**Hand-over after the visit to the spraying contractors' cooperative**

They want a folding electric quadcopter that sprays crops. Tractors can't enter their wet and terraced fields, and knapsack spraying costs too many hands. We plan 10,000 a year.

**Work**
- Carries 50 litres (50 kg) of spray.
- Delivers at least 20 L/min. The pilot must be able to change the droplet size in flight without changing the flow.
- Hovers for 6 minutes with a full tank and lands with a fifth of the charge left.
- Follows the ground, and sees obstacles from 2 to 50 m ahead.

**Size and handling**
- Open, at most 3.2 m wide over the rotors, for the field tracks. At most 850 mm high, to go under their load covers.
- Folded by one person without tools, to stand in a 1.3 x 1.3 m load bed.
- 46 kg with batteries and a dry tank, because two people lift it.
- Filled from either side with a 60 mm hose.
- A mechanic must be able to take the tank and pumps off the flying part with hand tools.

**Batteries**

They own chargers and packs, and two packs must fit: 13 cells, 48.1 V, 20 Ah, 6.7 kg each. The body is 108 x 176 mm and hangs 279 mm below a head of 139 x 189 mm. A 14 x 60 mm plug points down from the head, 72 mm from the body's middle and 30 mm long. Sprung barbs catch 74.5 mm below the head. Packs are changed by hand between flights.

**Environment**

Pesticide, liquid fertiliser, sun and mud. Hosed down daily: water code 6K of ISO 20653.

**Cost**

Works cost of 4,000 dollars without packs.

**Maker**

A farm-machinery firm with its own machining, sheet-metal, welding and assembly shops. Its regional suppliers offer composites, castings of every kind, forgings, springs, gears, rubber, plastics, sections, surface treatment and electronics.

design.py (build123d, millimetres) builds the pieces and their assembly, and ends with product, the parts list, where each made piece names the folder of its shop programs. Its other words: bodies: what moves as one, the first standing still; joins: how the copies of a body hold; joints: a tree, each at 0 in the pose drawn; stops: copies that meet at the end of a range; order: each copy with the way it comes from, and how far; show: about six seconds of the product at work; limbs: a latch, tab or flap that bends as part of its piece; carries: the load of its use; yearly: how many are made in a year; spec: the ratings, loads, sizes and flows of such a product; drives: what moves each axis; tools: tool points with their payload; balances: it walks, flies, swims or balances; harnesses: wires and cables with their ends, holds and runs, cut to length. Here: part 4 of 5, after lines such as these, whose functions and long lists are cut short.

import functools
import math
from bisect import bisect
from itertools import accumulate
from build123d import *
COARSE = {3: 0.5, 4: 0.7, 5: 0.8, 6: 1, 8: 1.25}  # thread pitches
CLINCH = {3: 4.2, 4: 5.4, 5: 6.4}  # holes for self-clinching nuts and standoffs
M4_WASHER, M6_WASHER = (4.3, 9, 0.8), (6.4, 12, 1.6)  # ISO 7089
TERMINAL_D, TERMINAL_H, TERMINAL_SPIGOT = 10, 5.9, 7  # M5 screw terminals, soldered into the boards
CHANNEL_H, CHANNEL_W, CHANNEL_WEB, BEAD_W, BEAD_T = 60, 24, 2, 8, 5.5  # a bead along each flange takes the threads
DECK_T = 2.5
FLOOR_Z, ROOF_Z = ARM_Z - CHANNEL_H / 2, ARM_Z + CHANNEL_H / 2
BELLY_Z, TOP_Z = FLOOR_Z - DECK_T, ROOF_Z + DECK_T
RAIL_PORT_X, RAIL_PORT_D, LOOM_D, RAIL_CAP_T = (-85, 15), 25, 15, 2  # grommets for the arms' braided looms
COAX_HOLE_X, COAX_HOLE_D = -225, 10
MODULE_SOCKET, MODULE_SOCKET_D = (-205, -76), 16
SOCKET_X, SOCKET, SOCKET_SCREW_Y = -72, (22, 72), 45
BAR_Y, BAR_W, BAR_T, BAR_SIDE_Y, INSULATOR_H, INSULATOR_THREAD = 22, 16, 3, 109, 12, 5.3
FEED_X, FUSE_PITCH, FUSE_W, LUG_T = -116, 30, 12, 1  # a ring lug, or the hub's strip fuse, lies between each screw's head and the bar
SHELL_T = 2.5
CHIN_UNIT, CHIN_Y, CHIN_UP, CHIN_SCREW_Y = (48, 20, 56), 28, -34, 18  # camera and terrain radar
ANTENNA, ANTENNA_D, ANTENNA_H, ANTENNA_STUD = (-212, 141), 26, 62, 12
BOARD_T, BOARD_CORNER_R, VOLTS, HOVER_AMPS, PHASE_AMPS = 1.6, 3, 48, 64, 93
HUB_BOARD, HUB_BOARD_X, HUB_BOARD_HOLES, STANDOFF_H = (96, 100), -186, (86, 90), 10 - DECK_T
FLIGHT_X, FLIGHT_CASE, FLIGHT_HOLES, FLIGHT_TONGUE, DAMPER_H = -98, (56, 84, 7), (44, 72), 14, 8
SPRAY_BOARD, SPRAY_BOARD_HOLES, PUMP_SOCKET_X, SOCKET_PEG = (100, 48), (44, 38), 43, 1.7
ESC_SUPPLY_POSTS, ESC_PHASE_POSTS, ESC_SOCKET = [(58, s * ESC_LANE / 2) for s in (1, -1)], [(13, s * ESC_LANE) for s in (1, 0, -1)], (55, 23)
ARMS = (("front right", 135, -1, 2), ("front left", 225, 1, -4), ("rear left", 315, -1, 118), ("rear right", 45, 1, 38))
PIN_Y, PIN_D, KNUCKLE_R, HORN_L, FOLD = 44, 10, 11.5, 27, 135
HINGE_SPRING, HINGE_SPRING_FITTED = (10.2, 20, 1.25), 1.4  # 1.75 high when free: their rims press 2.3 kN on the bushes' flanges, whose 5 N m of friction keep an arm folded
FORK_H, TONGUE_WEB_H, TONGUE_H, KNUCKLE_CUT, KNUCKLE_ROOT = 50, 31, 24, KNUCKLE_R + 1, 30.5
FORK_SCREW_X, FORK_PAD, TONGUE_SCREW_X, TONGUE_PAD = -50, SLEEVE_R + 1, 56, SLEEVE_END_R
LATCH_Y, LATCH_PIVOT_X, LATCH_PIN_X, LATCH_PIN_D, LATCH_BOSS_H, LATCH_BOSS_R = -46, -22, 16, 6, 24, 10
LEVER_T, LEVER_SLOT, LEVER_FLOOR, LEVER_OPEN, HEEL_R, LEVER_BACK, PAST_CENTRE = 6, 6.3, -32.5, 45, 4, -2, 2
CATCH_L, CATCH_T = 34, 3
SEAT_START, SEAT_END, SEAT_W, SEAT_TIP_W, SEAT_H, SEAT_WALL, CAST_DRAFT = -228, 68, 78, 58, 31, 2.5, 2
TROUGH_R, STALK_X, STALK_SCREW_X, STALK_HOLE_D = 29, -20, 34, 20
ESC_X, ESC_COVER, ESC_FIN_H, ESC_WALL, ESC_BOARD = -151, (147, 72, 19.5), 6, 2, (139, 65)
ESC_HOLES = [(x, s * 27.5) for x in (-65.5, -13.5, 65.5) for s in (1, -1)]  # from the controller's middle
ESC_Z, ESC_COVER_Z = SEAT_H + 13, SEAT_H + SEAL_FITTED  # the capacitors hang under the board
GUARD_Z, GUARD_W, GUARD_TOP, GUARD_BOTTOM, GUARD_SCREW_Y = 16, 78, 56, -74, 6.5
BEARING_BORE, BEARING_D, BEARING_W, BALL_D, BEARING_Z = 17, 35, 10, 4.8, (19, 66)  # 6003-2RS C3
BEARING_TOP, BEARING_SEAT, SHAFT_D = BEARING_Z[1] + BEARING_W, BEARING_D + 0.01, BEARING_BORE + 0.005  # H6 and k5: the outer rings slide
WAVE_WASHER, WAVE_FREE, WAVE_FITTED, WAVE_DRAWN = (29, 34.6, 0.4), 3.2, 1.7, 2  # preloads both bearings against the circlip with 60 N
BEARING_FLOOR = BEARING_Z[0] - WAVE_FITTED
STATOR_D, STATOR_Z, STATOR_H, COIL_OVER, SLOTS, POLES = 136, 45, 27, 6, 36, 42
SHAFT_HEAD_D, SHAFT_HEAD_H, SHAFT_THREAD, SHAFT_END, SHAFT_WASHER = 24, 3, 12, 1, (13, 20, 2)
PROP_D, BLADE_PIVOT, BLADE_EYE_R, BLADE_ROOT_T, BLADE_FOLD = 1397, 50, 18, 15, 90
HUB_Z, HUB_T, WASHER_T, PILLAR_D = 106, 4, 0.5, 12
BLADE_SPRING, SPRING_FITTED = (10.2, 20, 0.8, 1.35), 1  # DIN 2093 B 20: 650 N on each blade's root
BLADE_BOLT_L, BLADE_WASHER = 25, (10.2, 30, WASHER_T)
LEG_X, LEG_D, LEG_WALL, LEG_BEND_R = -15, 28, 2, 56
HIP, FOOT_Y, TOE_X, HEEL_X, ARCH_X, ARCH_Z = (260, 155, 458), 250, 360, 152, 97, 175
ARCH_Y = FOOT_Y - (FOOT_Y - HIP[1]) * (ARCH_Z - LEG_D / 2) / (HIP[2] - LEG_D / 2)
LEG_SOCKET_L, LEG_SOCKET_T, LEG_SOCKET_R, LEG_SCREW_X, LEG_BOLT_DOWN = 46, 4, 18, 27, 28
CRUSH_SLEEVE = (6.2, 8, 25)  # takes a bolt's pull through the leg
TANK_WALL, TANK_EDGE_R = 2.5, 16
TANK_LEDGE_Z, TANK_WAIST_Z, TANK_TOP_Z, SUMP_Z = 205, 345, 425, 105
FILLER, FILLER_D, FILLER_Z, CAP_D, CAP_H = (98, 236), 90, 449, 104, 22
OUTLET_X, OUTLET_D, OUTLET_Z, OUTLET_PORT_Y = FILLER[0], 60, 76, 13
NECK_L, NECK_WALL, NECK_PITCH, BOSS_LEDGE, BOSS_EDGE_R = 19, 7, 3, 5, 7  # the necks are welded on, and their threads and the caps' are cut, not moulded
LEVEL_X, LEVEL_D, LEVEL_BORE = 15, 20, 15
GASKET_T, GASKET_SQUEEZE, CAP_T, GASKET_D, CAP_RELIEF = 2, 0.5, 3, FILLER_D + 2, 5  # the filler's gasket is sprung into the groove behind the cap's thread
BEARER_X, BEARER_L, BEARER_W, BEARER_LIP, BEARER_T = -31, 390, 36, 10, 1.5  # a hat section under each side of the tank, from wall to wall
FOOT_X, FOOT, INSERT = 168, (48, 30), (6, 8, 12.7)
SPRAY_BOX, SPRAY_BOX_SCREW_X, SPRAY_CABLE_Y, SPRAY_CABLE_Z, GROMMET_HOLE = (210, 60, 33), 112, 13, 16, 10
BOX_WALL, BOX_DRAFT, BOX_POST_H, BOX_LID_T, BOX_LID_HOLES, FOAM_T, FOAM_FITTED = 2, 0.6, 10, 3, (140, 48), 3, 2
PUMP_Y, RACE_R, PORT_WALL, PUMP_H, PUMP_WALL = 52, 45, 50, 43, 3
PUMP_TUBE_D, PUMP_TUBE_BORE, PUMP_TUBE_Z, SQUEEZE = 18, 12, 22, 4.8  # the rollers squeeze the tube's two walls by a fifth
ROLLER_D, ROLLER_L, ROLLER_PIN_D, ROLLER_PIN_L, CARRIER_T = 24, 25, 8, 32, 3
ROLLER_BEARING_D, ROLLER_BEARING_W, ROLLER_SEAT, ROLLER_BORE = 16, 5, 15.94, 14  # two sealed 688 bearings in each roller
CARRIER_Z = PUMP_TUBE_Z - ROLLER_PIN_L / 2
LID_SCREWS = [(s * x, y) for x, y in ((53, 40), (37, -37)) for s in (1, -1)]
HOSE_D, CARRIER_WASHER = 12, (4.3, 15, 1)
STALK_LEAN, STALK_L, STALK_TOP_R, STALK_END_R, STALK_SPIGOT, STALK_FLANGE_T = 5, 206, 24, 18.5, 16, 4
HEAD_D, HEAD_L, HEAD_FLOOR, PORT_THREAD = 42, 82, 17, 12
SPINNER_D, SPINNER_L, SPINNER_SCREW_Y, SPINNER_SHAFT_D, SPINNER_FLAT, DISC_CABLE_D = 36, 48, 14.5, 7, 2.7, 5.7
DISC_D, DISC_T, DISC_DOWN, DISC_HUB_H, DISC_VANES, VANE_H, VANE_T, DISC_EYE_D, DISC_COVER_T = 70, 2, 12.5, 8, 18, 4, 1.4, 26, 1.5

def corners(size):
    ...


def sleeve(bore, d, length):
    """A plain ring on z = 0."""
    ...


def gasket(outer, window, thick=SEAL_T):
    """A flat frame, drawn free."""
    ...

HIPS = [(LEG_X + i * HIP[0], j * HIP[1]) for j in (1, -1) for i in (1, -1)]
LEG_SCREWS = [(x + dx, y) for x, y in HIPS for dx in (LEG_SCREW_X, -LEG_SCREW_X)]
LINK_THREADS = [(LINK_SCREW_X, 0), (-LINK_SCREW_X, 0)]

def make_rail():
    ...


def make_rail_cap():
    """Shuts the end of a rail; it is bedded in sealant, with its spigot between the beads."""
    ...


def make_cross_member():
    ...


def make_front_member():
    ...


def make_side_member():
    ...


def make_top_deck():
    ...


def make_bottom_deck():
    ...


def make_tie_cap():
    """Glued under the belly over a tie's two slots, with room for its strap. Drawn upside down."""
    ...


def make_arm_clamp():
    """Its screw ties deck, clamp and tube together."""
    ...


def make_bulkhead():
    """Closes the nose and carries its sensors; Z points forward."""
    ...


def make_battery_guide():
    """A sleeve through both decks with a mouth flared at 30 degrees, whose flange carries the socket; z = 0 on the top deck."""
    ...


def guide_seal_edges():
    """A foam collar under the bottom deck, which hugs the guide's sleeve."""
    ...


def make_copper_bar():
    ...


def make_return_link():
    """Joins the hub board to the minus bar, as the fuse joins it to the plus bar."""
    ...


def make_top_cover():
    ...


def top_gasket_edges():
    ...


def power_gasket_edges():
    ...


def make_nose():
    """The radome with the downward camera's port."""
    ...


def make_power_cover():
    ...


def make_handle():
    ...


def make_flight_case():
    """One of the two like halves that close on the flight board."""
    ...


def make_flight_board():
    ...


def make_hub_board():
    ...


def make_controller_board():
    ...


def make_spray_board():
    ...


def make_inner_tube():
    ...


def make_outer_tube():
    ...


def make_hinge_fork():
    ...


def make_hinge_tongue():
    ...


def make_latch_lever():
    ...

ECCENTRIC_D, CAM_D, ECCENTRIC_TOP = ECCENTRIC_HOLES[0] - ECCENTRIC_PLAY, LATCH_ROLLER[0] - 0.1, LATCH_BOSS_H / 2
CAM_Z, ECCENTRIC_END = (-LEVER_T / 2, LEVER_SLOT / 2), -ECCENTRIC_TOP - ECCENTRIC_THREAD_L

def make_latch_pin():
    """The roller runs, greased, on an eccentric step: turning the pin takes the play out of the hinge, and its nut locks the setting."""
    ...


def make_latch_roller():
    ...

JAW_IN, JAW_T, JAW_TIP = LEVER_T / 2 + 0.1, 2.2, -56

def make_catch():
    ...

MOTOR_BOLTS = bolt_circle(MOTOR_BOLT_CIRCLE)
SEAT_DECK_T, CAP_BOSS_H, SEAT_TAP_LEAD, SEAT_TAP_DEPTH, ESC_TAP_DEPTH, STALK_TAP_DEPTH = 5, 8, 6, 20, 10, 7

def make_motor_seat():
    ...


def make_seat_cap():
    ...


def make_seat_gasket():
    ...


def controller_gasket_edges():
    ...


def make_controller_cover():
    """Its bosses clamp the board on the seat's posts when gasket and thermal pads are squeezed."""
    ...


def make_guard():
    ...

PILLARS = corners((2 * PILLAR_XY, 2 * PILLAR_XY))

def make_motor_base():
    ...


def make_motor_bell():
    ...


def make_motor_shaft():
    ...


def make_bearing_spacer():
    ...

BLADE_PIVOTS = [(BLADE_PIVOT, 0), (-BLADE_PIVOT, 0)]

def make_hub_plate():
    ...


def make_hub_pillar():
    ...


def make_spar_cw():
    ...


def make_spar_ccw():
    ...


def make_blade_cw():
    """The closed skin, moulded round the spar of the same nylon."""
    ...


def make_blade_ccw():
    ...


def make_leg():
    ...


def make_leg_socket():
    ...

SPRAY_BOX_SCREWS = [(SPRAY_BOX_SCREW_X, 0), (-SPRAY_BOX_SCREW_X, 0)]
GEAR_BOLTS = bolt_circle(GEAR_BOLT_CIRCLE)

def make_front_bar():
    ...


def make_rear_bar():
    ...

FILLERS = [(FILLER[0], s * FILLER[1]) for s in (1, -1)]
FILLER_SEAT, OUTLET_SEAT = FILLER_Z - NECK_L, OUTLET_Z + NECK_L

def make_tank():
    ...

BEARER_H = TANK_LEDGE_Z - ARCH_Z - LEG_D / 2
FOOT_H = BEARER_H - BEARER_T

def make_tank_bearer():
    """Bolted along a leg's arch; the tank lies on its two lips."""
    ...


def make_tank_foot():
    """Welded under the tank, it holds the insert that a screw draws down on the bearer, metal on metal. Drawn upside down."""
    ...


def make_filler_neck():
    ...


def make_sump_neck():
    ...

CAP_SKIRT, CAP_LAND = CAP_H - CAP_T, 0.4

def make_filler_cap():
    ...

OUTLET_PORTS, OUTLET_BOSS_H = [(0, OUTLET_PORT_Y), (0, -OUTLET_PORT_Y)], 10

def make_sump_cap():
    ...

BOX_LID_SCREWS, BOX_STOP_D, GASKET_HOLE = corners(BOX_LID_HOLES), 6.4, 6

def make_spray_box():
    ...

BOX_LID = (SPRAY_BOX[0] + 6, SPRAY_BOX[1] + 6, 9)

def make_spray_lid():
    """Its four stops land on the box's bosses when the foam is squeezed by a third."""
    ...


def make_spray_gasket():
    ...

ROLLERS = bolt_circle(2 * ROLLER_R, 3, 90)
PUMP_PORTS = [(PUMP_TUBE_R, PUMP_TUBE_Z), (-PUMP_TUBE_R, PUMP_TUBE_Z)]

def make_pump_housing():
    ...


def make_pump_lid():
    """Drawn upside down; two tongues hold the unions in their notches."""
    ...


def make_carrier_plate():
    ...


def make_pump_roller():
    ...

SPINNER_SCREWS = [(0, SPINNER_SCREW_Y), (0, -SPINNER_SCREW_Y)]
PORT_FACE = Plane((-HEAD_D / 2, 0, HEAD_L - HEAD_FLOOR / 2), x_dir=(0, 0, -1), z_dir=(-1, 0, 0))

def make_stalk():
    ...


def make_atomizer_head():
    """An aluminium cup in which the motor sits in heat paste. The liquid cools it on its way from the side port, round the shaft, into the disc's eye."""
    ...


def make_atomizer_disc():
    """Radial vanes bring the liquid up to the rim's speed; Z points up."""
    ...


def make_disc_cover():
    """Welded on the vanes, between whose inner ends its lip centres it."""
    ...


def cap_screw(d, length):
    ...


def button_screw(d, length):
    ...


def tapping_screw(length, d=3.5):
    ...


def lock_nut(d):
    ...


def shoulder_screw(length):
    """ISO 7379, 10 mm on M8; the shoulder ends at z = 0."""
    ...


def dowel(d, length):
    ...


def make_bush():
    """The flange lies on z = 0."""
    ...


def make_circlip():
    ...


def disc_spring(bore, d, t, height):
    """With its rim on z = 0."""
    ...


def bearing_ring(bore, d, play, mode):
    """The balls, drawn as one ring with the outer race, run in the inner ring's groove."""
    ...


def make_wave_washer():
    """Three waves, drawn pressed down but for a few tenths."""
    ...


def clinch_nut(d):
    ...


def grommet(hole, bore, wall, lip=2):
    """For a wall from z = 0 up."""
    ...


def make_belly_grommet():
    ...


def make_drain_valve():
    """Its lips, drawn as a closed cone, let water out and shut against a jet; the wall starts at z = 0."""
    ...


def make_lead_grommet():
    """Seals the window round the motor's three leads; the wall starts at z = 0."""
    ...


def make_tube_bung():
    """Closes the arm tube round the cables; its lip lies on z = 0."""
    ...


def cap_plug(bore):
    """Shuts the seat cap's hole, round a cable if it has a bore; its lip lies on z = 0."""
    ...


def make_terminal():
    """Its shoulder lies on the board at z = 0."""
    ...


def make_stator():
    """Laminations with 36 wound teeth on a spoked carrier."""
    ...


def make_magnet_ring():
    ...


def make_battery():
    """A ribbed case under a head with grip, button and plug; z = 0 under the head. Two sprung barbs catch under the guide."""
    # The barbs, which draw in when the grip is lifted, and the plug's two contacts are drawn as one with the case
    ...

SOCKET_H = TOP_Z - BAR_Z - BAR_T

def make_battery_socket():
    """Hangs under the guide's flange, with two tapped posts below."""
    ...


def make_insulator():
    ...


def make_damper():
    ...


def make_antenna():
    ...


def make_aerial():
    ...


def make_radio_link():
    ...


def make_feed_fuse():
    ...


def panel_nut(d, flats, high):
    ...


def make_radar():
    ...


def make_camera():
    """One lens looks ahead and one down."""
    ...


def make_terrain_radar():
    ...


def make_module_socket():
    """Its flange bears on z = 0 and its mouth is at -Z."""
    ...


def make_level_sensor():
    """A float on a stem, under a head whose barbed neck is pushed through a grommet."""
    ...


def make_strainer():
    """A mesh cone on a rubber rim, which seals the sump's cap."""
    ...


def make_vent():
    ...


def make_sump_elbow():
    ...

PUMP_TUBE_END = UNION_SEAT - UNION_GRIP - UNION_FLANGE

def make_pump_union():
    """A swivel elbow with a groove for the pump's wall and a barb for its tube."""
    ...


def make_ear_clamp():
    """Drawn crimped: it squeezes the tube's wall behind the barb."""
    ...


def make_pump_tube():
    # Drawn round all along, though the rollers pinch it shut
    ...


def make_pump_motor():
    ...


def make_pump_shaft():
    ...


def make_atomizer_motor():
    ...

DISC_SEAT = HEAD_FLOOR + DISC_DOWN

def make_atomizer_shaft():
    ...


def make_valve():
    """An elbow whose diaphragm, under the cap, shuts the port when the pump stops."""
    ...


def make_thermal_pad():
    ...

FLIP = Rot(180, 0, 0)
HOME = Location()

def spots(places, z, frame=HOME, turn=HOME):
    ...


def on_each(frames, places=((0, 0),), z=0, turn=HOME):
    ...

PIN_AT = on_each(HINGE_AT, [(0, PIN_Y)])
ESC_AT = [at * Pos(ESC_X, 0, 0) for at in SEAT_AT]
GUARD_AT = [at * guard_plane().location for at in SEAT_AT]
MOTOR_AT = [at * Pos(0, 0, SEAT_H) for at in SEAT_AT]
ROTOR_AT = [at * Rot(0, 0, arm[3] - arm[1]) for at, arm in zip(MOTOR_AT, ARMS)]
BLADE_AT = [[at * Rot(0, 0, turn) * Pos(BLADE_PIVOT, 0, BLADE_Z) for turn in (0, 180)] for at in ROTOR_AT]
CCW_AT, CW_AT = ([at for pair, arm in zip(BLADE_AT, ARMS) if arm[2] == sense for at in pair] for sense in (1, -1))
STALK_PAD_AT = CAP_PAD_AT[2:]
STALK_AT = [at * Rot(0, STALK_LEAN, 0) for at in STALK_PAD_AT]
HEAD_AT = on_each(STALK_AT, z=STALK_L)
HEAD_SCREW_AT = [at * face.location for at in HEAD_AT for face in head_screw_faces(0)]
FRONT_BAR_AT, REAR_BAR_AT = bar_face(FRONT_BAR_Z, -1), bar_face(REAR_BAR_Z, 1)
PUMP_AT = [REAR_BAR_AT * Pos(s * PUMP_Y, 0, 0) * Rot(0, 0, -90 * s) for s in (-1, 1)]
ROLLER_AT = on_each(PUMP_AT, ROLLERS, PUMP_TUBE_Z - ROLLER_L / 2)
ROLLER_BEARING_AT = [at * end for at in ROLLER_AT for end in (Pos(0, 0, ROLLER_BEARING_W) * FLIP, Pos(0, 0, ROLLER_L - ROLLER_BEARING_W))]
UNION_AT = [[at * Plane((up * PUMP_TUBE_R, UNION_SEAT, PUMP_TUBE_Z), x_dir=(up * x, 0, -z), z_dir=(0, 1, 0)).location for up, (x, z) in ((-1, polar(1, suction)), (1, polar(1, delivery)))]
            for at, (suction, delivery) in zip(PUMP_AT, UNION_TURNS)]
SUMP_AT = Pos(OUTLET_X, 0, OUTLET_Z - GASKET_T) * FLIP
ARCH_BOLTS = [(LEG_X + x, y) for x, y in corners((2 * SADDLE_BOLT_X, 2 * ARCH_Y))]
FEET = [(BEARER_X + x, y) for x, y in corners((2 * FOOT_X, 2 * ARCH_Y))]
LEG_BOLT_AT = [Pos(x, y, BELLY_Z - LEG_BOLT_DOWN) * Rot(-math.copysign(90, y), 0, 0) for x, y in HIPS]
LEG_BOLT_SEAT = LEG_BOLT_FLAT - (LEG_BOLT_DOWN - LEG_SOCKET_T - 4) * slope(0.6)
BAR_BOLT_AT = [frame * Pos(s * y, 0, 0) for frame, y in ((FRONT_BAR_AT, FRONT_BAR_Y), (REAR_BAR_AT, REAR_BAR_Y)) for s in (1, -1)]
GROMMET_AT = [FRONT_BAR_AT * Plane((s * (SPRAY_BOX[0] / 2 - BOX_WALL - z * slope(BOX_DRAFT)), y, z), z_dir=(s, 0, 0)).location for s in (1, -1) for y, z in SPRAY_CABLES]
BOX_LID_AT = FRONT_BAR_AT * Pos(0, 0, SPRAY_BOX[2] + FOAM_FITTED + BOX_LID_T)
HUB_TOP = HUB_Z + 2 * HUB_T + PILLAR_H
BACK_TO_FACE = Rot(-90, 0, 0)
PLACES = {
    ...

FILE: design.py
    "Terminal": on_each(ESC_AT, ESC_SUPPLY_POSTS + ESC_PHASE_POSTS, ESC_Z, FLIP),
    "Terminal screw": on_each(ESC_AT, ESC_SUPPLY_POSTS + ESC_PHASE_POSTS, ESC_Z - TERMINAL_H - LUG_T, FLIP),
    "Controller gasket": on_each(ESC_AT, z=SEAT_H),
    "Controller cover": on_each(ESC_AT, z=ESC_COVER_Z),
    "Controller screw": on_each(ESC_AT, ESC_HOLES, ESC_COVER_Z + ESC_COVER[2]),
    "Guard": GUARD_AT,
    "Guard screw": on_each(GUARD_AT, [(GUARD_SCREW_Y, 0), (-GUARD_SCREW_Y, 0)], SHELL_T),
    "Motor base": MOTOR_AT,
    "Motor bolt": on_each(MOTOR_AT, MOTOR_BOLTS, -SEAT_DECK_T, FLIP),
    "Stator": on_each(MOTOR_AT, z=STATOR_Z),
    "Wave washer": on_each(MOTOR_AT, z=BEARING_FLOOR),
    "Bearing outer ring": [at * Pos(0, 0, z) for at in MOTOR_AT for z in BEARING_Z],
    "Bearing inner ring": [at * Pos(0, 0, z) for at in MOTOR_AT for z in BEARING_Z],
    "Bearing spacer": on_each(MOTOR_AT, z=BEARING_Z[0] + BEARING_W),
    "Circlip": on_each(MOTOR_AT, z=BEARING_TOP),
    "Magnet ring": ROTOR_AT,
    "Motor bell": ROTOR_AT,
    "Motor shaft": ROTOR_AT,
    "Shaft washer": on_each(ROTOR_AT, z=BEARING_Z[0], turn=FLIP),
    "Shaft nut": on_each(ROTOR_AT, z=BEARING_Z[0] - SHAFT_WASHER[2], turn=FLIP),
    "Hub plate": [at * Pos(0, 0, z) for at in ROTOR_AT for z in (HUB_Z, HUB_TOP - HUB_T)],
    "Hub pillar": on_each(ROTOR_AT, PILLARS, HUB_Z + HUB_T),
    "Hub screw": on_each(ROTOR_AT, PILLARS, HUB_TOP),
    "Blade CCW": CCW_AT,
    "Blade CW": CW_AT,
    "Spar CCW": CCW_AT,
    "Spar CW": CW_AT,
    "Blade washer": [at * Pos(0, 0, z) for pair in BLADE_AT for z in (-BLADE_ROOT_T / 2 - WASHER_T, BLADE_ROOT_T / 2) for at in pair],
    "Blade spring": on_each(ROTOR_AT, BLADE_PIVOTS, HUB_TOP - HUB_T - SPRING_FITTED),
    "Blade bolt": on_each(ROTOR_AT, BLADE_PIVOTS, HUB_TOP - BLADE_BOLT_L),
    "Blade nut": on_each(ROTOR_AT, BLADE_PIVOTS, HUB_Z, FLIP),
    "Leg": [Pos(LEG_X, 0, 0) * Rot(0, 0, turn) for turn in (0, 180)],
    "Leg socket": spots(HIPS, BELLY_Z, turn=FLIP),
    "Leg screw": spots(LEG_SCREWS, BELLY_Z - LEG_SOCKET_T, turn=FLIP),
    "Leg nut": spots(LEG_SCREWS, FLOOR_Z),
    "Module bolt": on_each(LEG_BOLT_AT, z=LEG_BOLT_SEAT),
    "Module nut": on_each(LEG_BOLT_AT, z=-LEG_BOLT_SEAT, turn=FLIP),
    "Front bar": [FRONT_BAR_AT * BACK_TO_FACE],
    "Rear bar": [REAR_BAR_AT * BACK_TO_FACE],
    "Bar sleeve": on_each(BAR_BOLT_AT, z=LEG_D, turn=FLIP),
    "Bar bolt": on_each(BAR_BOLT_AT, z=LEG_D),
    "Bar nut": on_each(BAR_BOLT_AT, z=-CHANNEL_WEB, turn=FLIP),
    "Tank bearer": spots([(BEARER_X, ARCH_Y), (BEARER_X, -ARCH_Y)], TANK_LEDGE_Z - BEARER_H),
    "Bearer sleeve": spots(ARCH_BOLTS, ARCH_Z - LEG_D / 2),
    "Bearer bolt": spots(ARCH_BOLTS, ARCH_Z - LEG_D / 2, turn=FLIP),
    "Bearer nut": spots(ARCH_BOLTS, TANK_LEDGE_Z - FOOT_H),
    "Tank": [HOME],
    "Tank foot": spots(FEET, TANK_LEDGE_Z, turn=FLIP),
    "Foot insert": spots(FEET, TANK_LEDGE_Z - FOOT_H),
    "Tank screw": spots(FEET, TANK_LEDGE_Z - BEARER_H, turn=FLIP),
    "Filler neck": spots(FILLERS, FILLER_SEAT),
    "Sump neck": [Pos(OUTLET_X, 0, OUTLET_SEAT) * FLIP],
    "Filler gasket": spots(FILLERS, FILLER_Z),
    "Filler cap": spots(FILLERS, FILLER_Z + GASKET_T),
    "Vent": spots(FILLERS, FILLER_Z + GASKET_T + CAP_T),
    "Level grommet": [Pos(LEVEL_X, 0, TANK_TOP_Z - TANK_WALL)],
    "Level sensor": [Pos(LEVEL_X, 0, TANK_TOP_Z + 2)],
    "Strainer": [SUMP_AT * FLIP],
    "Sump cap": [SUMP_AT],
    "Sump elbow": spots(OUTLET_PORTS, OUTLET_BOSS_H, SUMP_AT),
    "Spray box": [FRONT_BAR_AT],
    "Spray box screw": spots(SPRAY_BOX_SCREWS, BOX_WALL, FRONT_BAR_AT),
    "Spray box nut": spots(SPRAY_BOX_SCREWS, -CHANNEL_WEB, FRONT_BAR_AT, FLIP),
    "Spray board": [FRONT_BAR_AT * Pos(0, 0, BOX_POST_H)],

    "Spray board screw": spots(corners(SPRAY_BOARD_HOLES), BOX_POST_H + BOARD_T, FRONT_BAR_AT),
    "Spray gasket": [BOX_LID_AT * Pos(0, 0, -BOX_LID_T - FOAM_T)],
    "Spray lid": [BOX_LID_AT * Pos(0, 0, -BOX_LID[2])],
    "Spray lid screw": spots(BOX_LID_SCREWS, 0, BOX_LID_AT),
    "Spray grommet": GROMMET_AT,
    "Pump motor": on_each(PUMP_AT, z=-CHANNEL_WEB),
    "Pump shaft": on_each(PUMP_AT, z=-CHANNEL_WEB),
    "Pump housing": PUMP_AT,
    "Pump screw": on_each(PUMP_AT, GEAR_BOLTS, PUMP_WALL),
    "Pump tube": on_each(PUMP_AT, z=PUMP_TUBE_Z),
    "Pump union": [at for pair in UNION_AT for at in pair],
    "Ear clamp": on_each(PUMP_AT, [(x, PUMP_TUBE_END - 2) for x, z in PUMP_PORTS], PUMP_TUBE_Z, Rot(90, 0, 0)),
    "Carrier plate": [at * Pos(0, 0, z) for at in PUMP_AT for z in (CARRIER_Z, CARRIER_Z + ROLLER_PIN_L - CARRIER_T)],
    "Roller pin": on_each(PUMP_AT, ROLLERS, CARRIER_Z),
    "Pump roller": ROLLER_AT,
    "Roller outer ring": ROLLER_BEARING_AT,
    "Roller inner ring": ROLLER_BEARING_AT,
    "Carrier washer": on_each(PUMP_AT, z=CARRIER_Z + ROLLER_PIN_L),
    "Carrier screw": on_each(PUMP_AT, z=CARRIER_Z + ROLLER_PIN_L + CARRIER_WASHER[2]),
    "Pump lid": on_each(PUMP_AT, z=PUMP_H + PUMP_WALL, turn=Rot(0, 180, 0)),
    "Lid screw": on_each(PUMP_AT, LID_SCREWS, PUMP_H + PUMP_WALL),
    "Stalk": STALK_AT,
    "Stalk screw": on_each(STALK_PAD_AT, [(STALK_SCREW_X, 0), (-STALK_SCREW_X, 0)], STALK_FLANGE_T),
    "Atomizer head": HEAD_AT,
    "Head screw": HEAD_SCREW_AT,
    "Atomizer motor": on_each(HEAD_AT, z=HEAD_L - HEAD_FLOOR),
    "Atomizer shaft": on_each(HEAD_AT, z=HEAD_L - HEAD_FLOOR),
    "Atomizer screw": on_each(HEAD_AT, SPINNER_SCREWS, HEAD_L),
    "Atomizer disc": on_each(HEAD_AT, z=HEAD_L + DISC_DOWN, turn=FLIP),
    "Disc cover": on_each(HEAD_AT, z=HEAD_L + DISC_DOWN - DISC_T - VANE_H, turn=FLIP),
    "Disc nut": on_each(HEAD_AT, z=HEAD_L + DISC_DOWN),
    "Shutoff valve": [at * PORT_FACE.location for at in HEAD_AT],
}


def copies(name, piece):
    return [at * piece for at in PLACES[name]]


if __name__ == "__main__":
    assembly = Compound(children=[
        *copies("Bottom deck", make_bottom_deck()),  # Bottom deck
        *copies("Top deck", make_top_deck()),  # Top deck
        *copies("Rail", make_rail()),  # Rail
        *copies("Rail cap", make_rail_cap()),  # Rail cap
        *copies("Rail grommet", grommet(RAIL_PORT_D, LOOM_D, CHANNEL_WEB)),  # Rail grommet
        *copies("Coax grommet", grommet(COAX_HOLE_D, 1.2, CHANNEL_WEB)),  # Coax grommet
        *copies("Front member", make_front_member()),  # Front member
        *copies("Cross member", make_cross_member()),  # Cross member
        *copies("Side member", make_side_member()),  # Side member
        *copies("Deck screw", button_screw(4, 8)),  # Deck screw
        *copies("Belly screw", button_screw(4, 8)),  # Belly screw
        *copies("Arm clamp", make_arm_clamp()),  # Arm clamp
        *copies("Clamp bolt", cap_screw(5, 75)),  # Clamp bolt
        *copies("Clamp nut", lock_nut(5)),  # Clamp nut
        *copies("Root screw", button_screw(5, 10)),  # Root screw
        *copies("Battery guide", make_battery_guide()),  # Battery guide
        *copies("Guide seal", gasket(*guide_seal_edges(), FOAM_T)),  # Guide seal
        *copies("Guide screw", button_screw(4, 10)),  # Guide screw
        *copies("Battery", make_battery()),  # Battery
        *copies("Battery socket", make_battery_socket()),  # Battery socket
        *copies("Socket screw", button_screw(4, 10)),  # Socket screw
        *copies("Copper bar", make_copper_bar()),  # Copper bar
        *copies("Post screw", button_screw(6, 12)),  # Post screw
        *copies("Insulator", make_insulator()),  # Insulator
        *copies("Insulator washer", sleeve(*M4_WASHER)),  # Insulator washer
        *copies("Insulator screw", button_screw(4, 8)),  # Insulator screw
        *copies("Lug nut", clinch_nut(5)),  # Lug nut
        *copies("Lug screw", button_screw(5, 8)),  # Lug screw
        *copies("Hub board", make_hub_board()),  # Hub board
        *copies("Hub terminal", make_terminal()),  # Hub terminal
        *copies("Feed fuse", make_feed_fuse()),  # Feed fuse
        *copies("Return link", make_return_link()),  # Return link
        *copies("Feed screw", button_screw(5, 8)),  # Feed screw
        *copies("Standoff", sleeve(3, CLINCH[3], DECK_T + STANDOFF_H)),  # Standoff
        *copies("Board screw", button_screw(3, 6)),  # Board screw
        *copies("Belly grommet", make_belly_grommet()),  # Belly grommet
        *copies("Drain valve", make_drain_valve()),  # Drain valve
        *copies("Tie cap", make_tie_cap()),  # Tie cap
        *copies("Module socket", make_module_socket()),  # Module socket
        *copies("Module socket nut", panel_nut(MODULE_SOCKET_D, 19, 3)),  # Module socket nut
        *copies("Radio link", make_radio_link()),  # Radio link
        *copies("Link screw", button_screw(3, 8)),  # Link screw
        *copies("Aerial", make_aerial()),  # Aerial
        *copies("Aerial nut", panel_nut(ANTENNA_STUD, 18, 6)),  # Aerial nut
        *copies("Damper", make_damper()),  # Damper
        *copies("Damper nut", clinch_nut(3)),  # Damper nut
        *copies("Flight case", make_flight_case()),  # Flight case
        *copies("Flight board", make_flight_board()),  # Flight board
        *copies("Flight screw", cap_screw(3, 20)),  # Flight screw
        *copies("Antenna", make_antenna()),  # Antenna
        *copies("Antenna nut", panel_nut(ANTENNA_STUD, 18, 6)),  # Antenna nut
        *copies("Handle", make_handle()),  # Handle
        *copies("Handle screw", button_screw(5, 16)),  # Handle screw
        *copies("Handle nut", lock_nut(5)),  # Handle nut
        *copies("Top gasket", gasket(*top_gasket_edges())),  # Top gasket
        *copies("Power gasket", gasket(*power_gasket_edges())),  # Power gasket
        *copies("Top cover", make_top_cover()),  # Top cover
        *copies("Power cover", make_power_cover()),  # Power cover
        *copies("Cover screw", button_screw(4, 8)),  # Cover screw
        *copies("Cover nut", clinch_nut(4)),  # Cover nut
        *copies("Bulkhead", make_bulkhead()),  # Bulkhead
        *copies("Nose", make_nose()),  # Nose
        *copies("Nose screw", button_screw(4, 10)),  # Nose screw
        *copies("Nose nut", clinch_nut(4)),  # Nose nut
        *copies("Radar", make_radar()),  # Radar
        *copies("Radar screw", button_screw(4, 10)),  # Radar screw
        *copies("Camera", make_camera()),  # Camera
        *copies("Terrain radar", make_terrain_radar()),  # Terrain radar
        *copies("Sensor screw", button_screw(3, 6)),  # Sensor screw
        *copies("Inner tube", make_inner_tube()),  # Inner tube
        *copies("Outer tube", make_outer_tube()),  # Outer tube
        *copies("Hinge fork", make_hinge_fork()),  # Hinge fork
        *copies("Hinge tongue", make_hinge_tongue()),  # Hinge tongue
        *copies("Fork screw", button_screw(5, 10)),  # Fork screw
        *copies("Tongue screw", button_screw(5, 10)),  # Tongue screw
        *copies("Hinge bush", make_bush()),  # Hinge bush
        *copies("Hinge spring", disc_spring(*HINGE_SPRING, HINGE_SPRING_FITTED)),  # Hinge spring
        *copies("Hinge pin", shoulder_screw(FORK_H)),  # Hinge pin
        *copies("Hinge nut", lock_nut(8)),  # Hinge nut
        *copies("Latch lever", make_latch_lever()),  # Latch lever
        *copies("Lever pin", dowel(LATCH_PIN_D, LATCH_BOSS_H)),  # Lever pin
        *copies("Latch pin", make_latch_pin()),  # Latch pin
        *copies("Latch roller", make_latch_roller()),  # Latch roller
        *copies("Latch washer", sleeve(*M6_WASHER)),  # Latch washer
        *copies("Latch nut", lock_nut(6)),  # Latch nut
        *copies("Catch", make_catch()),  # Catch
        *copies("Tube bung", make_tube_bung()),  # Tube bung
        *copies("Root bung", make_tube_bung()),  # Root bung
        *copies("Motor seat", make_motor_seat()),  # Motor seat
        *copies("Seat gasket", make_seat_gasket()),  # Seat gasket
        *copies("Seat cap", make_seat_cap()),  # Seat cap
        *copies("Cap plug", cap_plug(0)),  # Cap plug
        *copies("Cap grommet", cap_plug(DISC_CABLE_D)),  # Cap grommet
        *copies("Seat screw", cap_screw(5, 25)),  # Seat screw
        *copies("Lead grommet", make_lead_grommet()),  # Lead grommet
        *copies("Thermal pad", make_thermal_pad()),  # Thermal pad
        *copies("Controller board", make_controller_board()),  # Controller board
        *copies("Terminal", make_terminal()),  # Terminal
        *copies("Terminal screw", button_screw(5, 8)),  # Terminal screw
        *copies("Controller gasket", gasket(*controller_gasket_edges())),  # Controller gasket
        *copies("Controller cover", make_controller_cover()),  # Controller cover
        *copies("Controller screw", cap_screw(3, 16)),  # Controller screw
        *copies("Guard", make_guard()),  # Guard
        *copies("Guard screw", button_screw(4, 8)),  # Guard screw
        *copies("Motor base", make_motor_base()),  # Motor base
        *copies("Motor bolt", cap_screw(6, 16)),  # Motor bolt
        *copies("Stator", make_stator()),  # Stator
        *copies("Wave washer", make_wave_washer()),  # Wave washer
        *copies("Bearing outer ring", bearing_ring(23.2, BEARING_D, 0, Mode.ADD)),  # Bearing outer ring
        *copies("Bearing inner ring", bearing_ring(BEARING_BORE, 22.8, 0.03, Mode.SUBTRACT)),  # Bearing inner ring
        *copies("Bearing spacer", make_bearing_spacer()),  # Bearing spacer
        *copies("Circlip", make_circlip()),  # Circlip
        *copies("Magnet ring", make_magnet_ring()),  # Magnet ring
        *copies("Motor bell", make_motor_bell()),  # Motor bell
        *copies("Motor shaft", make_motor_shaft()),  # Motor shaft
        *copies("Shaft washer", sleeve(*SHAFT_WASHER)),  # Shaft washer
        *copies("Shaft nut", lock_nut(SHAFT_THREAD)),  # Shaft nut
        *copies("Hub plate", make_hub_plate()),  # Hub plate
        *copies("Hub pillar", make_hub_pillar()),  # Hub pillar
        *copies("Hub screw", cap_screw(6, 40)),  # Hub screw
        *copies("Blade CCW", make_blade_ccw()),  # Blade CCW
        *copies("Blade CW", make_blade_cw()),  # Blade CW
        *copies("Spar CCW", make_spar_ccw()),  # Spar CCW
        *copies("Spar CW", make_spar_cw()),  # Spar CW
        *copies("Blade washer", sleeve(*BLADE_WASHER)),  # Blade washer
        *copies("Blade spring", disc_spring(*BLADE_SPRING)),  # Blade spring
        *copies("Blade bolt", shoulder_screw(BLADE_BOLT_L)),  # Blade bolt
        *copies("Blade nut", lock_nut(8)),  # Blade nut
        *copies("Leg", make_leg()),  # Leg
        *copies("Leg socket", make_leg_socket()),  # Leg socket
        *copies("Leg screw", cap_screw(6, 16)),  # Leg screw
        *copies("Leg nut", lock_nut(6)),  # Leg nut
        *copies("Module bolt", cap_screw(6, 50)),  # Module bolt
        *copies("Module nut", lock_nut(6)),  # Module nut
        *copies("Front bar", make_front_bar()),  # Front bar
        *copies("Rear bar", make_rear_bar()),  # Rear bar
        *copies("Bar sleeve", sleeve(*CRUSH_SLEEVE)),  # Bar sleeve
        *copies("Bar bolt", cap_screw(6, 40)),  # Bar bolt
        *copies("Bar nut", lock_nut(6)),  # Bar nut
        *copies("Tank bearer", make_tank_bearer()),  # Tank bearer
        *copies("Bearer sleeve", sleeve(*CRUSH_SLEEVE)),  # Bearer sleeve
        *copies("Bearer bolt", cap_screw(6, 40)),  # Bearer bolt
        *copies("Bearer nut", lock_nut(6)),  # Bearer nut
        *copies("Tank", make_tank()),  # Tank
        *copies("Tank foot", make_tank_foot()),  # Tank foot
        *copies("Foot insert", sleeve(*INSERT)),  # Foot insert
        *copies("Tank screw", button_screw(6, 12)),  # Tank screw
        *copies("Filler neck", make_filler_neck()),  # Filler neck
        *copies("Sump neck", make_sump_neck()),  # Sump neck
        *copies("Filler gasket", sleeve(FILLER_D - 16, GASKET_D, GASKET_T + GASKET_SQUEEZE)),  # Filler gasket
        *copies("Filler cap", make_filler_cap()),  # Filler cap
        *copies("Vent", make_vent()),  # Vent
        *copies("Level grommet", grommet(LEVEL_D, LEVEL_BORE, TANK_WALL, 0.8)),  # Level grommet
        *copies("Level sensor", make_level_sensor()),  # Level sensor
        *copies("Strainer", make_strainer()),  # Strainer
        *copies("Sump cap", make_sump_cap()),  # Sump cap
        *copies("Sump elbow", make_sump_elbow()),  # Sump elbow
        *copies("Spray box", make_spray_box()),  # Spray box
        *copies("Spray box screw", button_screw(4, 8)),  # Spray box screw
        *copies("Spray box nut", clinch_nut(4)),  # Spray box nut
        *copies("Spray board", make_spray_board()),  # Spray board
        *copies("Spray board screw", tapping_screw(9.5, 2.9)),  # Spray board screw
        *copies("Spray gasket", make_spray_gasket()),  # Spray gasket
        *copies("Spray lid", make_spray_lid()),  # Spray lid
        *copies("Spray lid screw", tapping_screw(13)),  # Spray lid screw
        *copies("Spray grommet", grommet(GROMMET_HOLE, 5, BOX_WALL)),  # Spray grommet
        *copies("Pump motor", make_pump_motor()),  # Pump motor
        *copies("Pump shaft", make_pump_shaft()),  # Pump shaft
        *copies("Pump housing", make_pump_housing()),  # Pump housing
        *copies("Pump screw", button_screw(4, 12)),  # Pump screw
        *copies("Pump tube", make_pump_tube()),  # Pump tube
        *copies("Pump union", make_pump_union()),  # Pump union
        *copies("Ear clamp", make_ear_clamp()),  # Ear clamp
        *copies("Carrier plate", make_carrier_plate()),  # Carrier plate
        *copies("Roller pin", dowel(ROLLER_PIN_D, ROLLER_PIN_L)),  # Roller pin
        *copies("Pump roller", make_pump_roller()),  # Pump roller
        *copies("Roller outer ring", sleeve(11, ROLLER_BEARING_D, ROLLER_BEARING_W)),  # Roller outer ring
        *copies("Roller inner ring", sleeve(ROLLER_PIN_D, 10.6, ROLLER_BEARING_W)),  # Roller inner ring
        *copies("Carrier washer", sleeve(*CARRIER_WASHER)),  # Carrier washer
        *copies("Carrier screw", button_screw(4, 8)),  # Carrier screw
        *copies("Pump lid", make_pump_lid()),  # Pump lid
        *copies("Lid screw", tapping_screw(13)),  # Lid screw
        *copies("Stalk", make_stalk()),  # Stalk
        *copies("Stalk screw", button_screw(5, 10)),  # Stalk screw
        *copies("Atomizer head", make_atomizer_head()),  # Atomizer head
        *copies("Head screw", button_screw(3, 6)),  # Head screw
        *copies("Atomizer motor", make_atomizer_motor()),  # Atomizer motor
        *copies("Atomizer shaft", make_atomizer_shaft()),  # Atomizer shaft
        *copies("Atomizer screw", cap_screw(3, 25)),  # Atomizer screw
        *copies("Atomizer disc", make_atomizer_disc()),  # Atomizer disc
        *copies("Disc cover", make_disc_cover()),  # Disc cover
        *copies("Disc nut", lock_nut(5)),  # Disc nut
        *copies("Shutoff valve", make_valve()),  # Shutoff valve
    ])


# ---------------------------------------------------------------- the product

FASTENERS = {
    "CLINCH M3": ["Damper nut"],
    "CLINCH M4": ["Nose nut", "Cover nut", "Spray box nut"],
    "CLINCH M5": ["Lug nut"],
    "ISO7040 M12": ["Shaft nut"],
    "ISO7040 M5": ["Clamp nut", "Handle nut", "Disc nut"],
    "ISO7040 M6": ["Latch nut", "Leg nut", "Module nut", "Bar nut", "Bearer nut"],
    "ISO7040 M8": ["Hinge nut", "Blade nut"],
    "ISO2338 8x32": ["Roller pin"],
    "ISO4035 M12x1": ["Antenna nut", "Aerial nut"],
    "ISO4762 M3x20": ["Flight screw"],
    "ISO4762 M3x25": ["Atomizer screw"],
    "ISO4762 M5x25": ["Seat screw"],
    "ISO4762 M5x75": ["Clamp bolt"],
    "ISO4762 M6x16": ["Motor bolt", "Leg screw"],
    "ISO4762 M6x40": ["Bar bolt", "Bearer bolt", "Hub screw"],
    "ISO4762 M6x50": ["Module bolt"],
    "ISO7089 M4": ["Insulator washer"],
    "ISO7089 M6": ["Latch washer"],
    "ISO7380 M3x6": ["Board screw", "Sensor screw", "Head screw"],
    "ISO7380 M3x8": ["Link screw"],
    "ISO7380 M4x10": ["Guide screw", "Socket screw", "Nose screw", "Radar screw"],
    "ISO7380 M4x12": ["Pump screw"],
    "ISO7380 M4x8": ["Deck screw", "Belly screw", "Insulator screw", "Cover screw", "Guard screw", "Spray box screw", "Carrier screw"],
    "ISO7380 M5x10": ["Root screw", "Fork screw", "Tongue screw", "Stalk screw"],
    "ISO7380 M5x16": ["Handle screw"],
    "ISO7380 M5x8": ["Lug screw", "Feed screw", "Terminal screw"],
    "ISO7380 M6x12": ["Post screw", "Tank screw"],
    "STANDOFF M3x10": ["Standoff"],
    "TAPPING 2.9x9.5": ["Spray board screw"],
    "TAPPING 3.5x13": ["Lid screw", "Spray lid screw"],
}

# Every machine screw that has no lock nut is set with medium thread-locker, which also seals it. The live screws on the copper bars are painted over with insulating sealant.

BLACK, GREY, RED, ANODISED = "black plastic", "#33363c plastic", "#d2142f plastic", "black anodised"
EXTRUDED, WROUGHT, SHEET, CAST, NYLON = "aluminium 6063-T6", "aluminium 6061-T6", "aluminium 5052-H32", "aluminium A380", "PA6-GF30"
MADE = {
    (EXTRUDED, ANODISED): ["Rail", "Front member", "Cross member", "Side member", "Front bar", "Rear bar", "Tank bearer"],
    (WROUGHT, ANODISED): ["Top deck", "Bottom deck", "Inner tube", "Outer tube", "Hinge fork", "Hinge tongue", "Hub plate", "Hub pillar", "Leg", "Atomizer head"],
    (WROUGHT, "aluminium"): ["Bearing spacer"],
    (SHEET, ANODISED): ["Bulkhead"],
    (CAST, "black paint"): ["Arm clamp", "Motor seat", "Seat cap", "Controller cover", "Motor base", "Motor bell"],
    ("copper", "orange paint"): ["Copper bar"],
    ("copper", "tin"): ["Return link"],
    ("stainless steel 420", "blackened steel"): ["Latch lever", "Latch pin", "Latch roller"],
    ("stainless steel 304", "stainless steel"): ["Carrier plate"],
    ("stainless steel 420", "stainless steel"): ["Motor shaft"],
    ("ASA", RED): ["Top cover", "Guard"],
    ("ASA", GREY): ["Nose", "Power cover"],
    ("ASA", BLACK): ["Spray box", "Spray lid", "Flight case", "Rail cap", "Tie cap"],
    ("foam", "black rubber"): ["Spray gasket", "Top gasket", "Power gasket", "Guide seal", "Controller gasket", "Seat gasket"],
    ("PA6", RED): ["Catch"],
    (NYLON, BLACK): ["Battery guide", "Handle", "Leg socket", "Pump housing", "Pump lid", "Stalk"],
    (NYLON, "#3d424b plastic"): ["Blade CCW", "Blade CW", "Spar CCW", "Spar CW"],
    ("HDPE", "white plastic"): ["Tank", "Tank foot", "Filler neck", "Sump neck"],
    ("PP", GREY): ["Filler cap", "Sump cap"],
    ("acetal (POM)", "white plastic"): ["Pump roller", "Atomizer disc", "Disc cover"],
    ("FR4", "green"): ["Hub board", "Flight board", "Controller board", "Spray board"],
}


def threads(male, d, z0, z1, places=((0, 0),), pitch=None):
    return [{"male": male, "d": d, "pitch": pitch or COARSE[d], "from": [x, y, z0], "to": [x, y, z1]} for x, y in places]


def unit(name, material, finish, grams, threads=(), **more):
    return {"bought": name, "material": material, "finish": finish, "grams": grams, **({"threads": threads} if threads else {}), **more}


LIFT_MOTOR = "frameless outrunner motor 136 x 27, 78 rpm/V, 48 V 4100 W"
PUMP_MOTOR = "brushless planetary gear motor 45 mm, 48 V 160 W, 6:1, 600 rpm, 2.5 N m, with Hall sensors, driver and shaft seal"
DISC_MOTOR = "sealed brushless motor 36 mm, 48 V 240 W, 0.21 N m at 9000 rpm, to 16000 rpm, with shaft and face seals, CAN driver and M12 power socket"
BOUGHT = {
    "Battery": unit("smart lithium battery 13S 48.1 V 20 Ah with switch, precharge, fuse, protection and thermistor", "PC-ABS", "#55595e plastic", 6700),
    "Battery socket": unit("blade battery socket 60 V 200 A", NYLON, BLACK, 110, threads(False, 4, 0, -8, [(0, SOCKET_SCREW_Y), (0, -SOCKET_SCREW_Y)]) + threads(False, 6, -SOCKET_H, 12 - SOCKET_H, [(0, BAR_Y), (0, -BAR_Y)])),
    "Insulator": unit("standoff insulator M4 x 12", "PBT-GF30", RED, 4, threads(False, 4, 0, INSULATOR_THREAD) + threads(False, 4, INSULATOR_H, INSULATOR_H - INSULATOR_THREAD)),
    "Damper": unit("rubber buffer 10 x 8, M3, male and female", "rubber NR", "black rubber", 2, threads(True, 3, 0, -5) + threads(False, 3, DAMPER_H, 2.5)),
    "Belly grommet": unit("rubber grommet 20 x 2.5 for two leads", "rubber EPDM", "black rubber", 3),
    "Drain valve": unit("push-in duckbill drain valve 12 x 2.5", "rubber EPDM", "black rubber", 1),
    "Rail grommet": unit("membrane grommet 25 x 15 x 2", "rubber EPDM", "black rubber", 3),
    "Coax grommet": unit("split membrane grommet 10 x 2", "rubber EPDM", "black rubber", 1),
    "Cap plug": unit("blanking plug 20", "rubber EPDM", "black rubber", 3),
    "Cap grommet": unit("push-in grommet 20 for cable 5.7", "rubber EPDM", "black rubber", 3),
    "Spray grommet": unit("rubber grommet 10 x 5 x 2", "rubber EPDM", "black rubber", 1),
    "Level grommet": unit("tank grommet 20 x 15 x 2.5", "rubber FKM", "black rubber", 3),
    "Lead grommet": unit("oblong rubber grommet 38 x 19 x 2.5 for three leads", "rubber EPDM", "black rubber", 3),
    **dict.fromkeys(("Tube bung", "Root bung"), unit("membrane grommet for tube 50 x 2", "rubber EPDM", "black rubber", 9)),
    **dict.fromkeys(("Terminal", "Hub terminal"), unit("solder-in screw terminal M5, 10 x 7.5, 160 A", "brass", "tin", 3, threads(False, 5, TERMINAL_H, -BOARD_T))),
    "Controller screw": unit("sealing cap screw M3 x 16 with O-ring, A2", "stainless steel 304", "stainless steel", 1.2, threads(True, 3, 0, -16)),
    "Feed fuse": unit("bolt-down strip fuse ISO 8820-5 SF30, 30 A 58 V, M5", "copper", "tin", 5),
    "Radio link": unit("2.4 GHz command and video link, 20 to 60 V 8 W, with USB host, encoder, serial port and two aerial sockets", "aluminium", ANODISED, 65, threads(False, 3, 0, 7, LINK_THREADS)),
    "Aerial": unit("sealed 2.4 GHz stub aerial, M12 stud, with coaxial lead", "ASA", BLACK, 12, threads(True, ANTENNA_STUD, 0, -10, pitch=1)),
    "Foot insert": unit("knurled mould-in insert M6, 8 x 12.7", "brass", "brass", 3, threads(False, 6, 0, INSERT[2])),
    "Ear clamp": unit("stepless ear clamp 19.8, band 7 x 0.6", "stainless steel 304", "stainless steel", 2.5),
    "Module socket": unit("M12 power panel socket, 4 poles, 63 V 12 A", "brass", "nickel", 20, threads(True, MODULE_SOCKET_D, 0, 10, pitch=1.5)),
    "Module socket nut": unit("panel nut M16 x 1.5", "brass", "nickel", 3, threads(False, MODULE_SOCKET_D, 0, 3, pitch=1.5)),
    "Antenna": unit("RTK helix antenna, M12 stud, with coaxial lead", "ASA", BLACK, 35, threads(True, ANTENNA_STUD, 0, -12, pitch=1)),
    "Radar": unit("imaging radar 1.5 to 80 m, 12 V 6 W, CAN", "PBT-GF30", GREY, 320),
    "Camera": unit("sealed twin camera, forward and downward, 5 V 2 W, USB", "PC-ABS", BLACK, 60, threads(False, 3, 0, 8, [(CHIN_SCREW_Y, 0), (-CHIN_SCREW_Y, 0)])),
    "Terrain radar": unit("terrain radar 12 V 2 W, CAN", "PBT-GF30", GREY, 60, threads(False, 3, 0, 8, [(CHIN_SCREW_Y, 0), (-CHIN_SCREW_Y, 0)])),
    "Thermal pad": unit("soft thermal gap pad 60 x 12 x 1.25, 6 W/mK, self-adhesive", "silicone", "grey rubber", 3),
    "Hinge bush": unit("flanged self-lubricating bronze bush 10 x 14 x 12, flange 22 x 2", "bronze", "bronze", 11),
    "Hinge spring": unit("disc spring DIN 2093, 20 x 10.2 x 1.25, free height 1.75", "spring steel", "blackened steel", 2.3),
    "Hinge pin": unit("shoulder screw 10 x 50, M8, ISO 7379, A2", "stainless steel 304", "stainless steel", 45, threads(True, 8, -2.8, -13)),
    "Blade bolt": unit("shoulder screw 10 x 25, M8, ISO 7379, 12.9", "alloy steel 12.9", "blackened steel", 30, threads(True, 8, -2.8, -13)),
    "Blade washer": unit("PTFE-faced thrust washer 10.2 x 30 x 0.5", "stainless steel 304", "stainless steel", 2),
    "Blade spring": unit("disc spring DIN 2093 B 20, 20 x 10.2 x 0.8", "spring steel", "blackened steel", 1.5, flexible=True),
    "Lever pin": unit("hardened dowel pin ISO 8734 6 m6 x 24", "stainless steel 420", "stainless steel", 5),
    **dict.fromkeys(("Bar sleeve", "Bearer sleeve"), unit("spacer sleeve 6.2 x 8 x 25", "stainless steel 304", "stainless steel", 4)),
    "Stator": unit(LIFT_MOTOR, "electrical steel", "copper", 980),
    "Magnet ring": unit(LIFT_MOTOR, "steel", "black paint", 470),
    "Bearing outer ring": {"bought": "BEARING 6003"},  # drawn as one with its balls and both seals
    "Bearing inner ring": {"bought": "BEARING 6003"},
    "Roller outer ring": {"bought": "BEARING 688"},
    "Roller inner ring": {"bought": "BEARING 688"},
    "Circlip": unit("bore circlip DIN 472 35 x 1.5", "spring steel", "blackened steel", 3, flexible=True),
    "Wave washer": unit(f"wave spring washer for bearing 34.6 x 29 x 0.4, free height {WAVE_FREE}, 60 N", "spring steel", "blackened steel", 1, flexible=True),
    "Shaft washer": unit("small washer ISO 7092 13 x 20 x 2", "stainless steel 304", "stainless steel", 3),
    "Filler gasket": unit("flat gasket 74 x 92 x 2.5", "rubber FKM", "black rubber", 11),
    "Vent": unit("snap-in vent valve, 6 mm bore", "rubber FKM", "grey rubber", 3),
    "Level sensor": unit("float level sensor 300 mm, 5 V, with lead", "PP", BLACK, 70),
    "Strainer": unit("filter washer 56 x 2.5 with 50 mesh cone", "rubber FKM", "grey rubber", 12),  # its mesh is stainless steel
    "Sump elbow": unit("push-in swivel elbow M12 x 1.5 with its thread seal, for hose 12", "PP", BLACK, 10, threads(True, PORT_THREAD, 0, -8, pitch=1.5)),
    "Pump union": unit("push-in swivel elbow for hose 12, with barb 12", "PP", BLACK, 10),
    "Pump tube": unit("peristaltic pump tube 12 x 18", "rubber EPDM", "#d9c9a0 rubber", 30, tube=PUMP_TUBE_D),
    "Pump motor": unit(PUMP_MOTOR, "steel", "black paint", 480, threads(False, 4, 0, -10, GEAR_BOLTS)),
    "Pump shaft": unit(PUMP_MOTOR, "stainless steel", "stainless steel", 40, threads(False, 4, CARRIER_Z + CHANNEL_WEB + ROLLER_PIN_L, CARRIER_Z + CHANNEL_WEB + ROLLER_PIN_L - 10)),
    "Carrier washer": unit("large washer 4.3 x 15 x 1", "stainless steel 304", "stainless steel", 1),
    "Atomizer motor": unit(DISC_MOTOR, "aluminium", "black paint", 170, threads(False, 3, 0, -9, SPINNER_SCREWS)),
    "Atomizer shaft": unit(DISC_MOTOR, "stainless steel", "stainless steel", 29, threads(True, 5, DISC_SEAT - 1.5, DISC_SEAT + 8)),
    "Shutoff valve": unit("anti-drip diaphragm elbow valve 0.3 bar, M12 x 1.5 with its thread seal, push-in for hose 12", "PP", BLACK, 22, threads(True, PORT_THREAD, 0, -8, pitch=1.5)),
}
PIECES = {
    **{name: {"folder": name.lower().replace(" ", "_"), "material": material, "finish": finish} for (material, finish), names in MADE.items() for name in names},
    **{name: {"bought": standard} for standard, names in FASTENERS.items() for name in names},
    **BOUGHT,
}
PIECES["Latch pin"]["threads"] = threads(True, 6, ECCENTRIC_END, 1 - ECCENTRIC_TOP)
for port, d in (("Filler", FILLER_D), ("Sump", OUTLET_D)):
    PIECES[f"{port} neck"]["threads"] = threads(True, d, NECK_L, 0, pitch=NECK_PITCH)
    PIECES[f"{port} cap"]["threads"] = threads(False, d, -CAP_SKIRT, -5, pitch=NECK_PITCH)


def share(name, k=0, parts=1):
    """The copies of a piece in the k-th of so many equal shares."""
    count = len(PLACES[name]) // parts
    return [f"{name}-{k * count + n + 1}" for n in range(count)]


def shares(names, k=0, parts=1):
    return [copy for name in names for copy in share(name, k, parts)]


def place_of(copy):
    name, _, number = copy.rpartition("-")
    return PLACES[name][int(number) - 1]


def spot(frame, x=0, y=0, z=0):
    return [round(v, 3) for v in (frame * Pos(x, y, z)).position]


def aim(frame, x=0, y=0, z=1):
    return [round(v, 6) for v in ((frame * Pos(x, y, z)).position - frame.position).normalized()]


def stowed(k, turns=0):
    """Both blades of a rotor folded in along their arm."""
    arm, bearing, side, angle = ARMS[k]
    return {f"{arm} rotor": (90 + bearing - angle) % 360 + side * 360 * turns, f"{arm} blade 1": BLADE_FOLD, f"{arm} blade 2": -BLADE_FOLD}


def blades_of(k, piece="Blade"):
    return share(f"{piece} CCW" if ARMS[k][2] == 1 else f"{piece} CW", k // 2, 2)


bodies, joints, joins, stops, limbs, drives = {"frame": []}, [], [], [], [], []


def hinge(name, on, members, frame, **more):
    """A body that turns about the Z of a frame."""
    bodies[name] = members
    joints.append({"name": name, "type": "hinge", "on": on, "moves": name, "at": spot(frame), "axis": aim(frame), **more})


OUTER_ARM = ["Hinge tongue", "Outer tube", "Tongue screw", "Hinge bush", "Hinge spring", "Latch pin", "Latch washer", "Latch nut", "Catch", "Tube bung", "Motor seat", "Seat cap", "Seat screw", "Lead grommet", "Thermal pad", "Controller board",
             "Seat gasket", "Terminal", "Terminal screw", "Controller gasket", "Controller cover", "Controller screw", "Guard", "Guard screw", "Motor base", "Motor bolt", "Stator", "Wave washer", "Bearing outer ring", "Circlip"]
ATOMIZER = ["Cap grommet", "Stalk", "Stalk screw", "Atomizer head", "Head screw", "Atomizer motor", "Atomizer screw", "Shutoff valve"]
ROTOR = ["Motor bell", "Magnet ring", "Motor shaft", "Bearing inner ring", "Bearing spacer", "Shaft washer", "Shaft nut", "Hub plate", "Hub pillar", "Hub screw", "Blade washer", "Blade spring", "Blade bolt", "Blade nut"]
CATCH_LIFT, CAP_PLUGS = 5, shares(["Cap plug", "Cap grommet"])

for k, (arm, bearing, side, angle) in enumerate(ARMS):
    n, fold, latch, catch, rotor = k + 1, f"{arm} arm", f"{arm} latch", f"{arm} catch", f"{arm} rotor"
    jaw_root = -TONGUE_PAD - CATCH_T - 0.5
    limbs.append({"name": catch, "of": f"Catch-{n}", "box": [[0.5, JAW_TIP - 1, -CATCH_L], [10, jaw_root, CATCH_L]], "at": spot(PLACES["Catch"][k], JAW_IN + JAW_T / 2, jaw_root), "axis": aim(PLACES["Catch"][k]), "range": [0, CATCH_LIFT]})
    hinge(latch, "frame", [f"Latch lever-{n}"], PLACES["Latch lever"][k] * FLIP, range=[0, LEVER_OPEN], after={catch: CATCH_LIFT}, holds_by=[f"Catch-{n}", f"Latch lever-{n}"])
    hinge(fold, "frame", shares(OUTER_ARM, k, 4) + (shares(ATOMIZER, k - 2, 2) if k > 1 else [f"Cap plug-{n}"]), PIN_AT[k], range=[0, FOLD],
          after={latch: LEVER_OPEN, **stowed(k - 1), **stowed(k), **stowed((k + 1) % 4)}, holds_by=[f"Hinge spring-{2 * n}", f"Hinge fork-{n}"])
    hinge(f"{arm} latch roller", fold, [f"Latch roller-{n}"], PLACES["Latch roller"][k])
    hinge(rotor, fold, shares(ROTOR, k, 4), MOTOR_AT[k] * Pos(0, 0, STATOR_Z))
    stops += [{"joint": fold, "at": at, "between": [f"Hinge tongue-{n}", f"Hinge fork-{n}"]} for at in (0, FOLD)]
    stops += [{"joint": latch, "at": at, "between": [f"Latch lever-{n}", other]} for at, other in ((0, f"Latch roller-{n}"), (LEVER_OPEN, f"Hinge fork-{n}"))]
    drives.append({"joint": rotor, "by": [f"Stator-{n}", f"Magnet ring-{n}"], "rated": 15, "peak": 30, "speed": 2700 * 6})
    for b, (copy, spar) in enumerate(zip(blades_of(k), blades_of(k, "Spar"))):
        joins.append([spar, copy, "overmould"])
        hinge(f"{arm} blade {b + 1}", rotor, [copy, spar], BLADE_AT[k][b], range=[-BLADE_FOLD, BLADE_FOLD], holds_by=[share("Blade washer", k, 4)[2 + b], copy])
    joins += [[f"{a}-{n}", f"{b}-{n}", how] for a, b, how in (
        ("Inner tube", "Hinge fork", "glue"), ("Outer tube", "Hinge tongue", "glue"), ("Lever pin", "Hinge fork", "press"), ("Tube bung", "Outer tube", "press"), ("Lead grommet", "Motor seat", "press"),
        ("Root bung", "Inner tube", "press"), ("Controller gasket", "Motor seat", "glue"), ("Seat gasket", "Seat cap", "glue"),
        ("Stator", "Motor base", "glue"), ("Magnet ring", "Motor bell", "glue"), ("Motor shaft", "Motor bell", "press"))]
    joins += [[copy, f"{other}-{n}", "press"] for name, other in (("Hinge bush", "Hinge tongue"), ("Bearing inner ring", "Motor shaft")) for copy in share(name, k, 4)]
    joins += [[copy, f"Controller board-{n}", how] for name, how in (("Thermal pad", "glue"), ("Terminal", "solder")) for copy in share(name, k, 4)] + [[CAP_PLUGS[k], f"Seat cap-{n}", "press"]]

SIDES = ("left", "right")
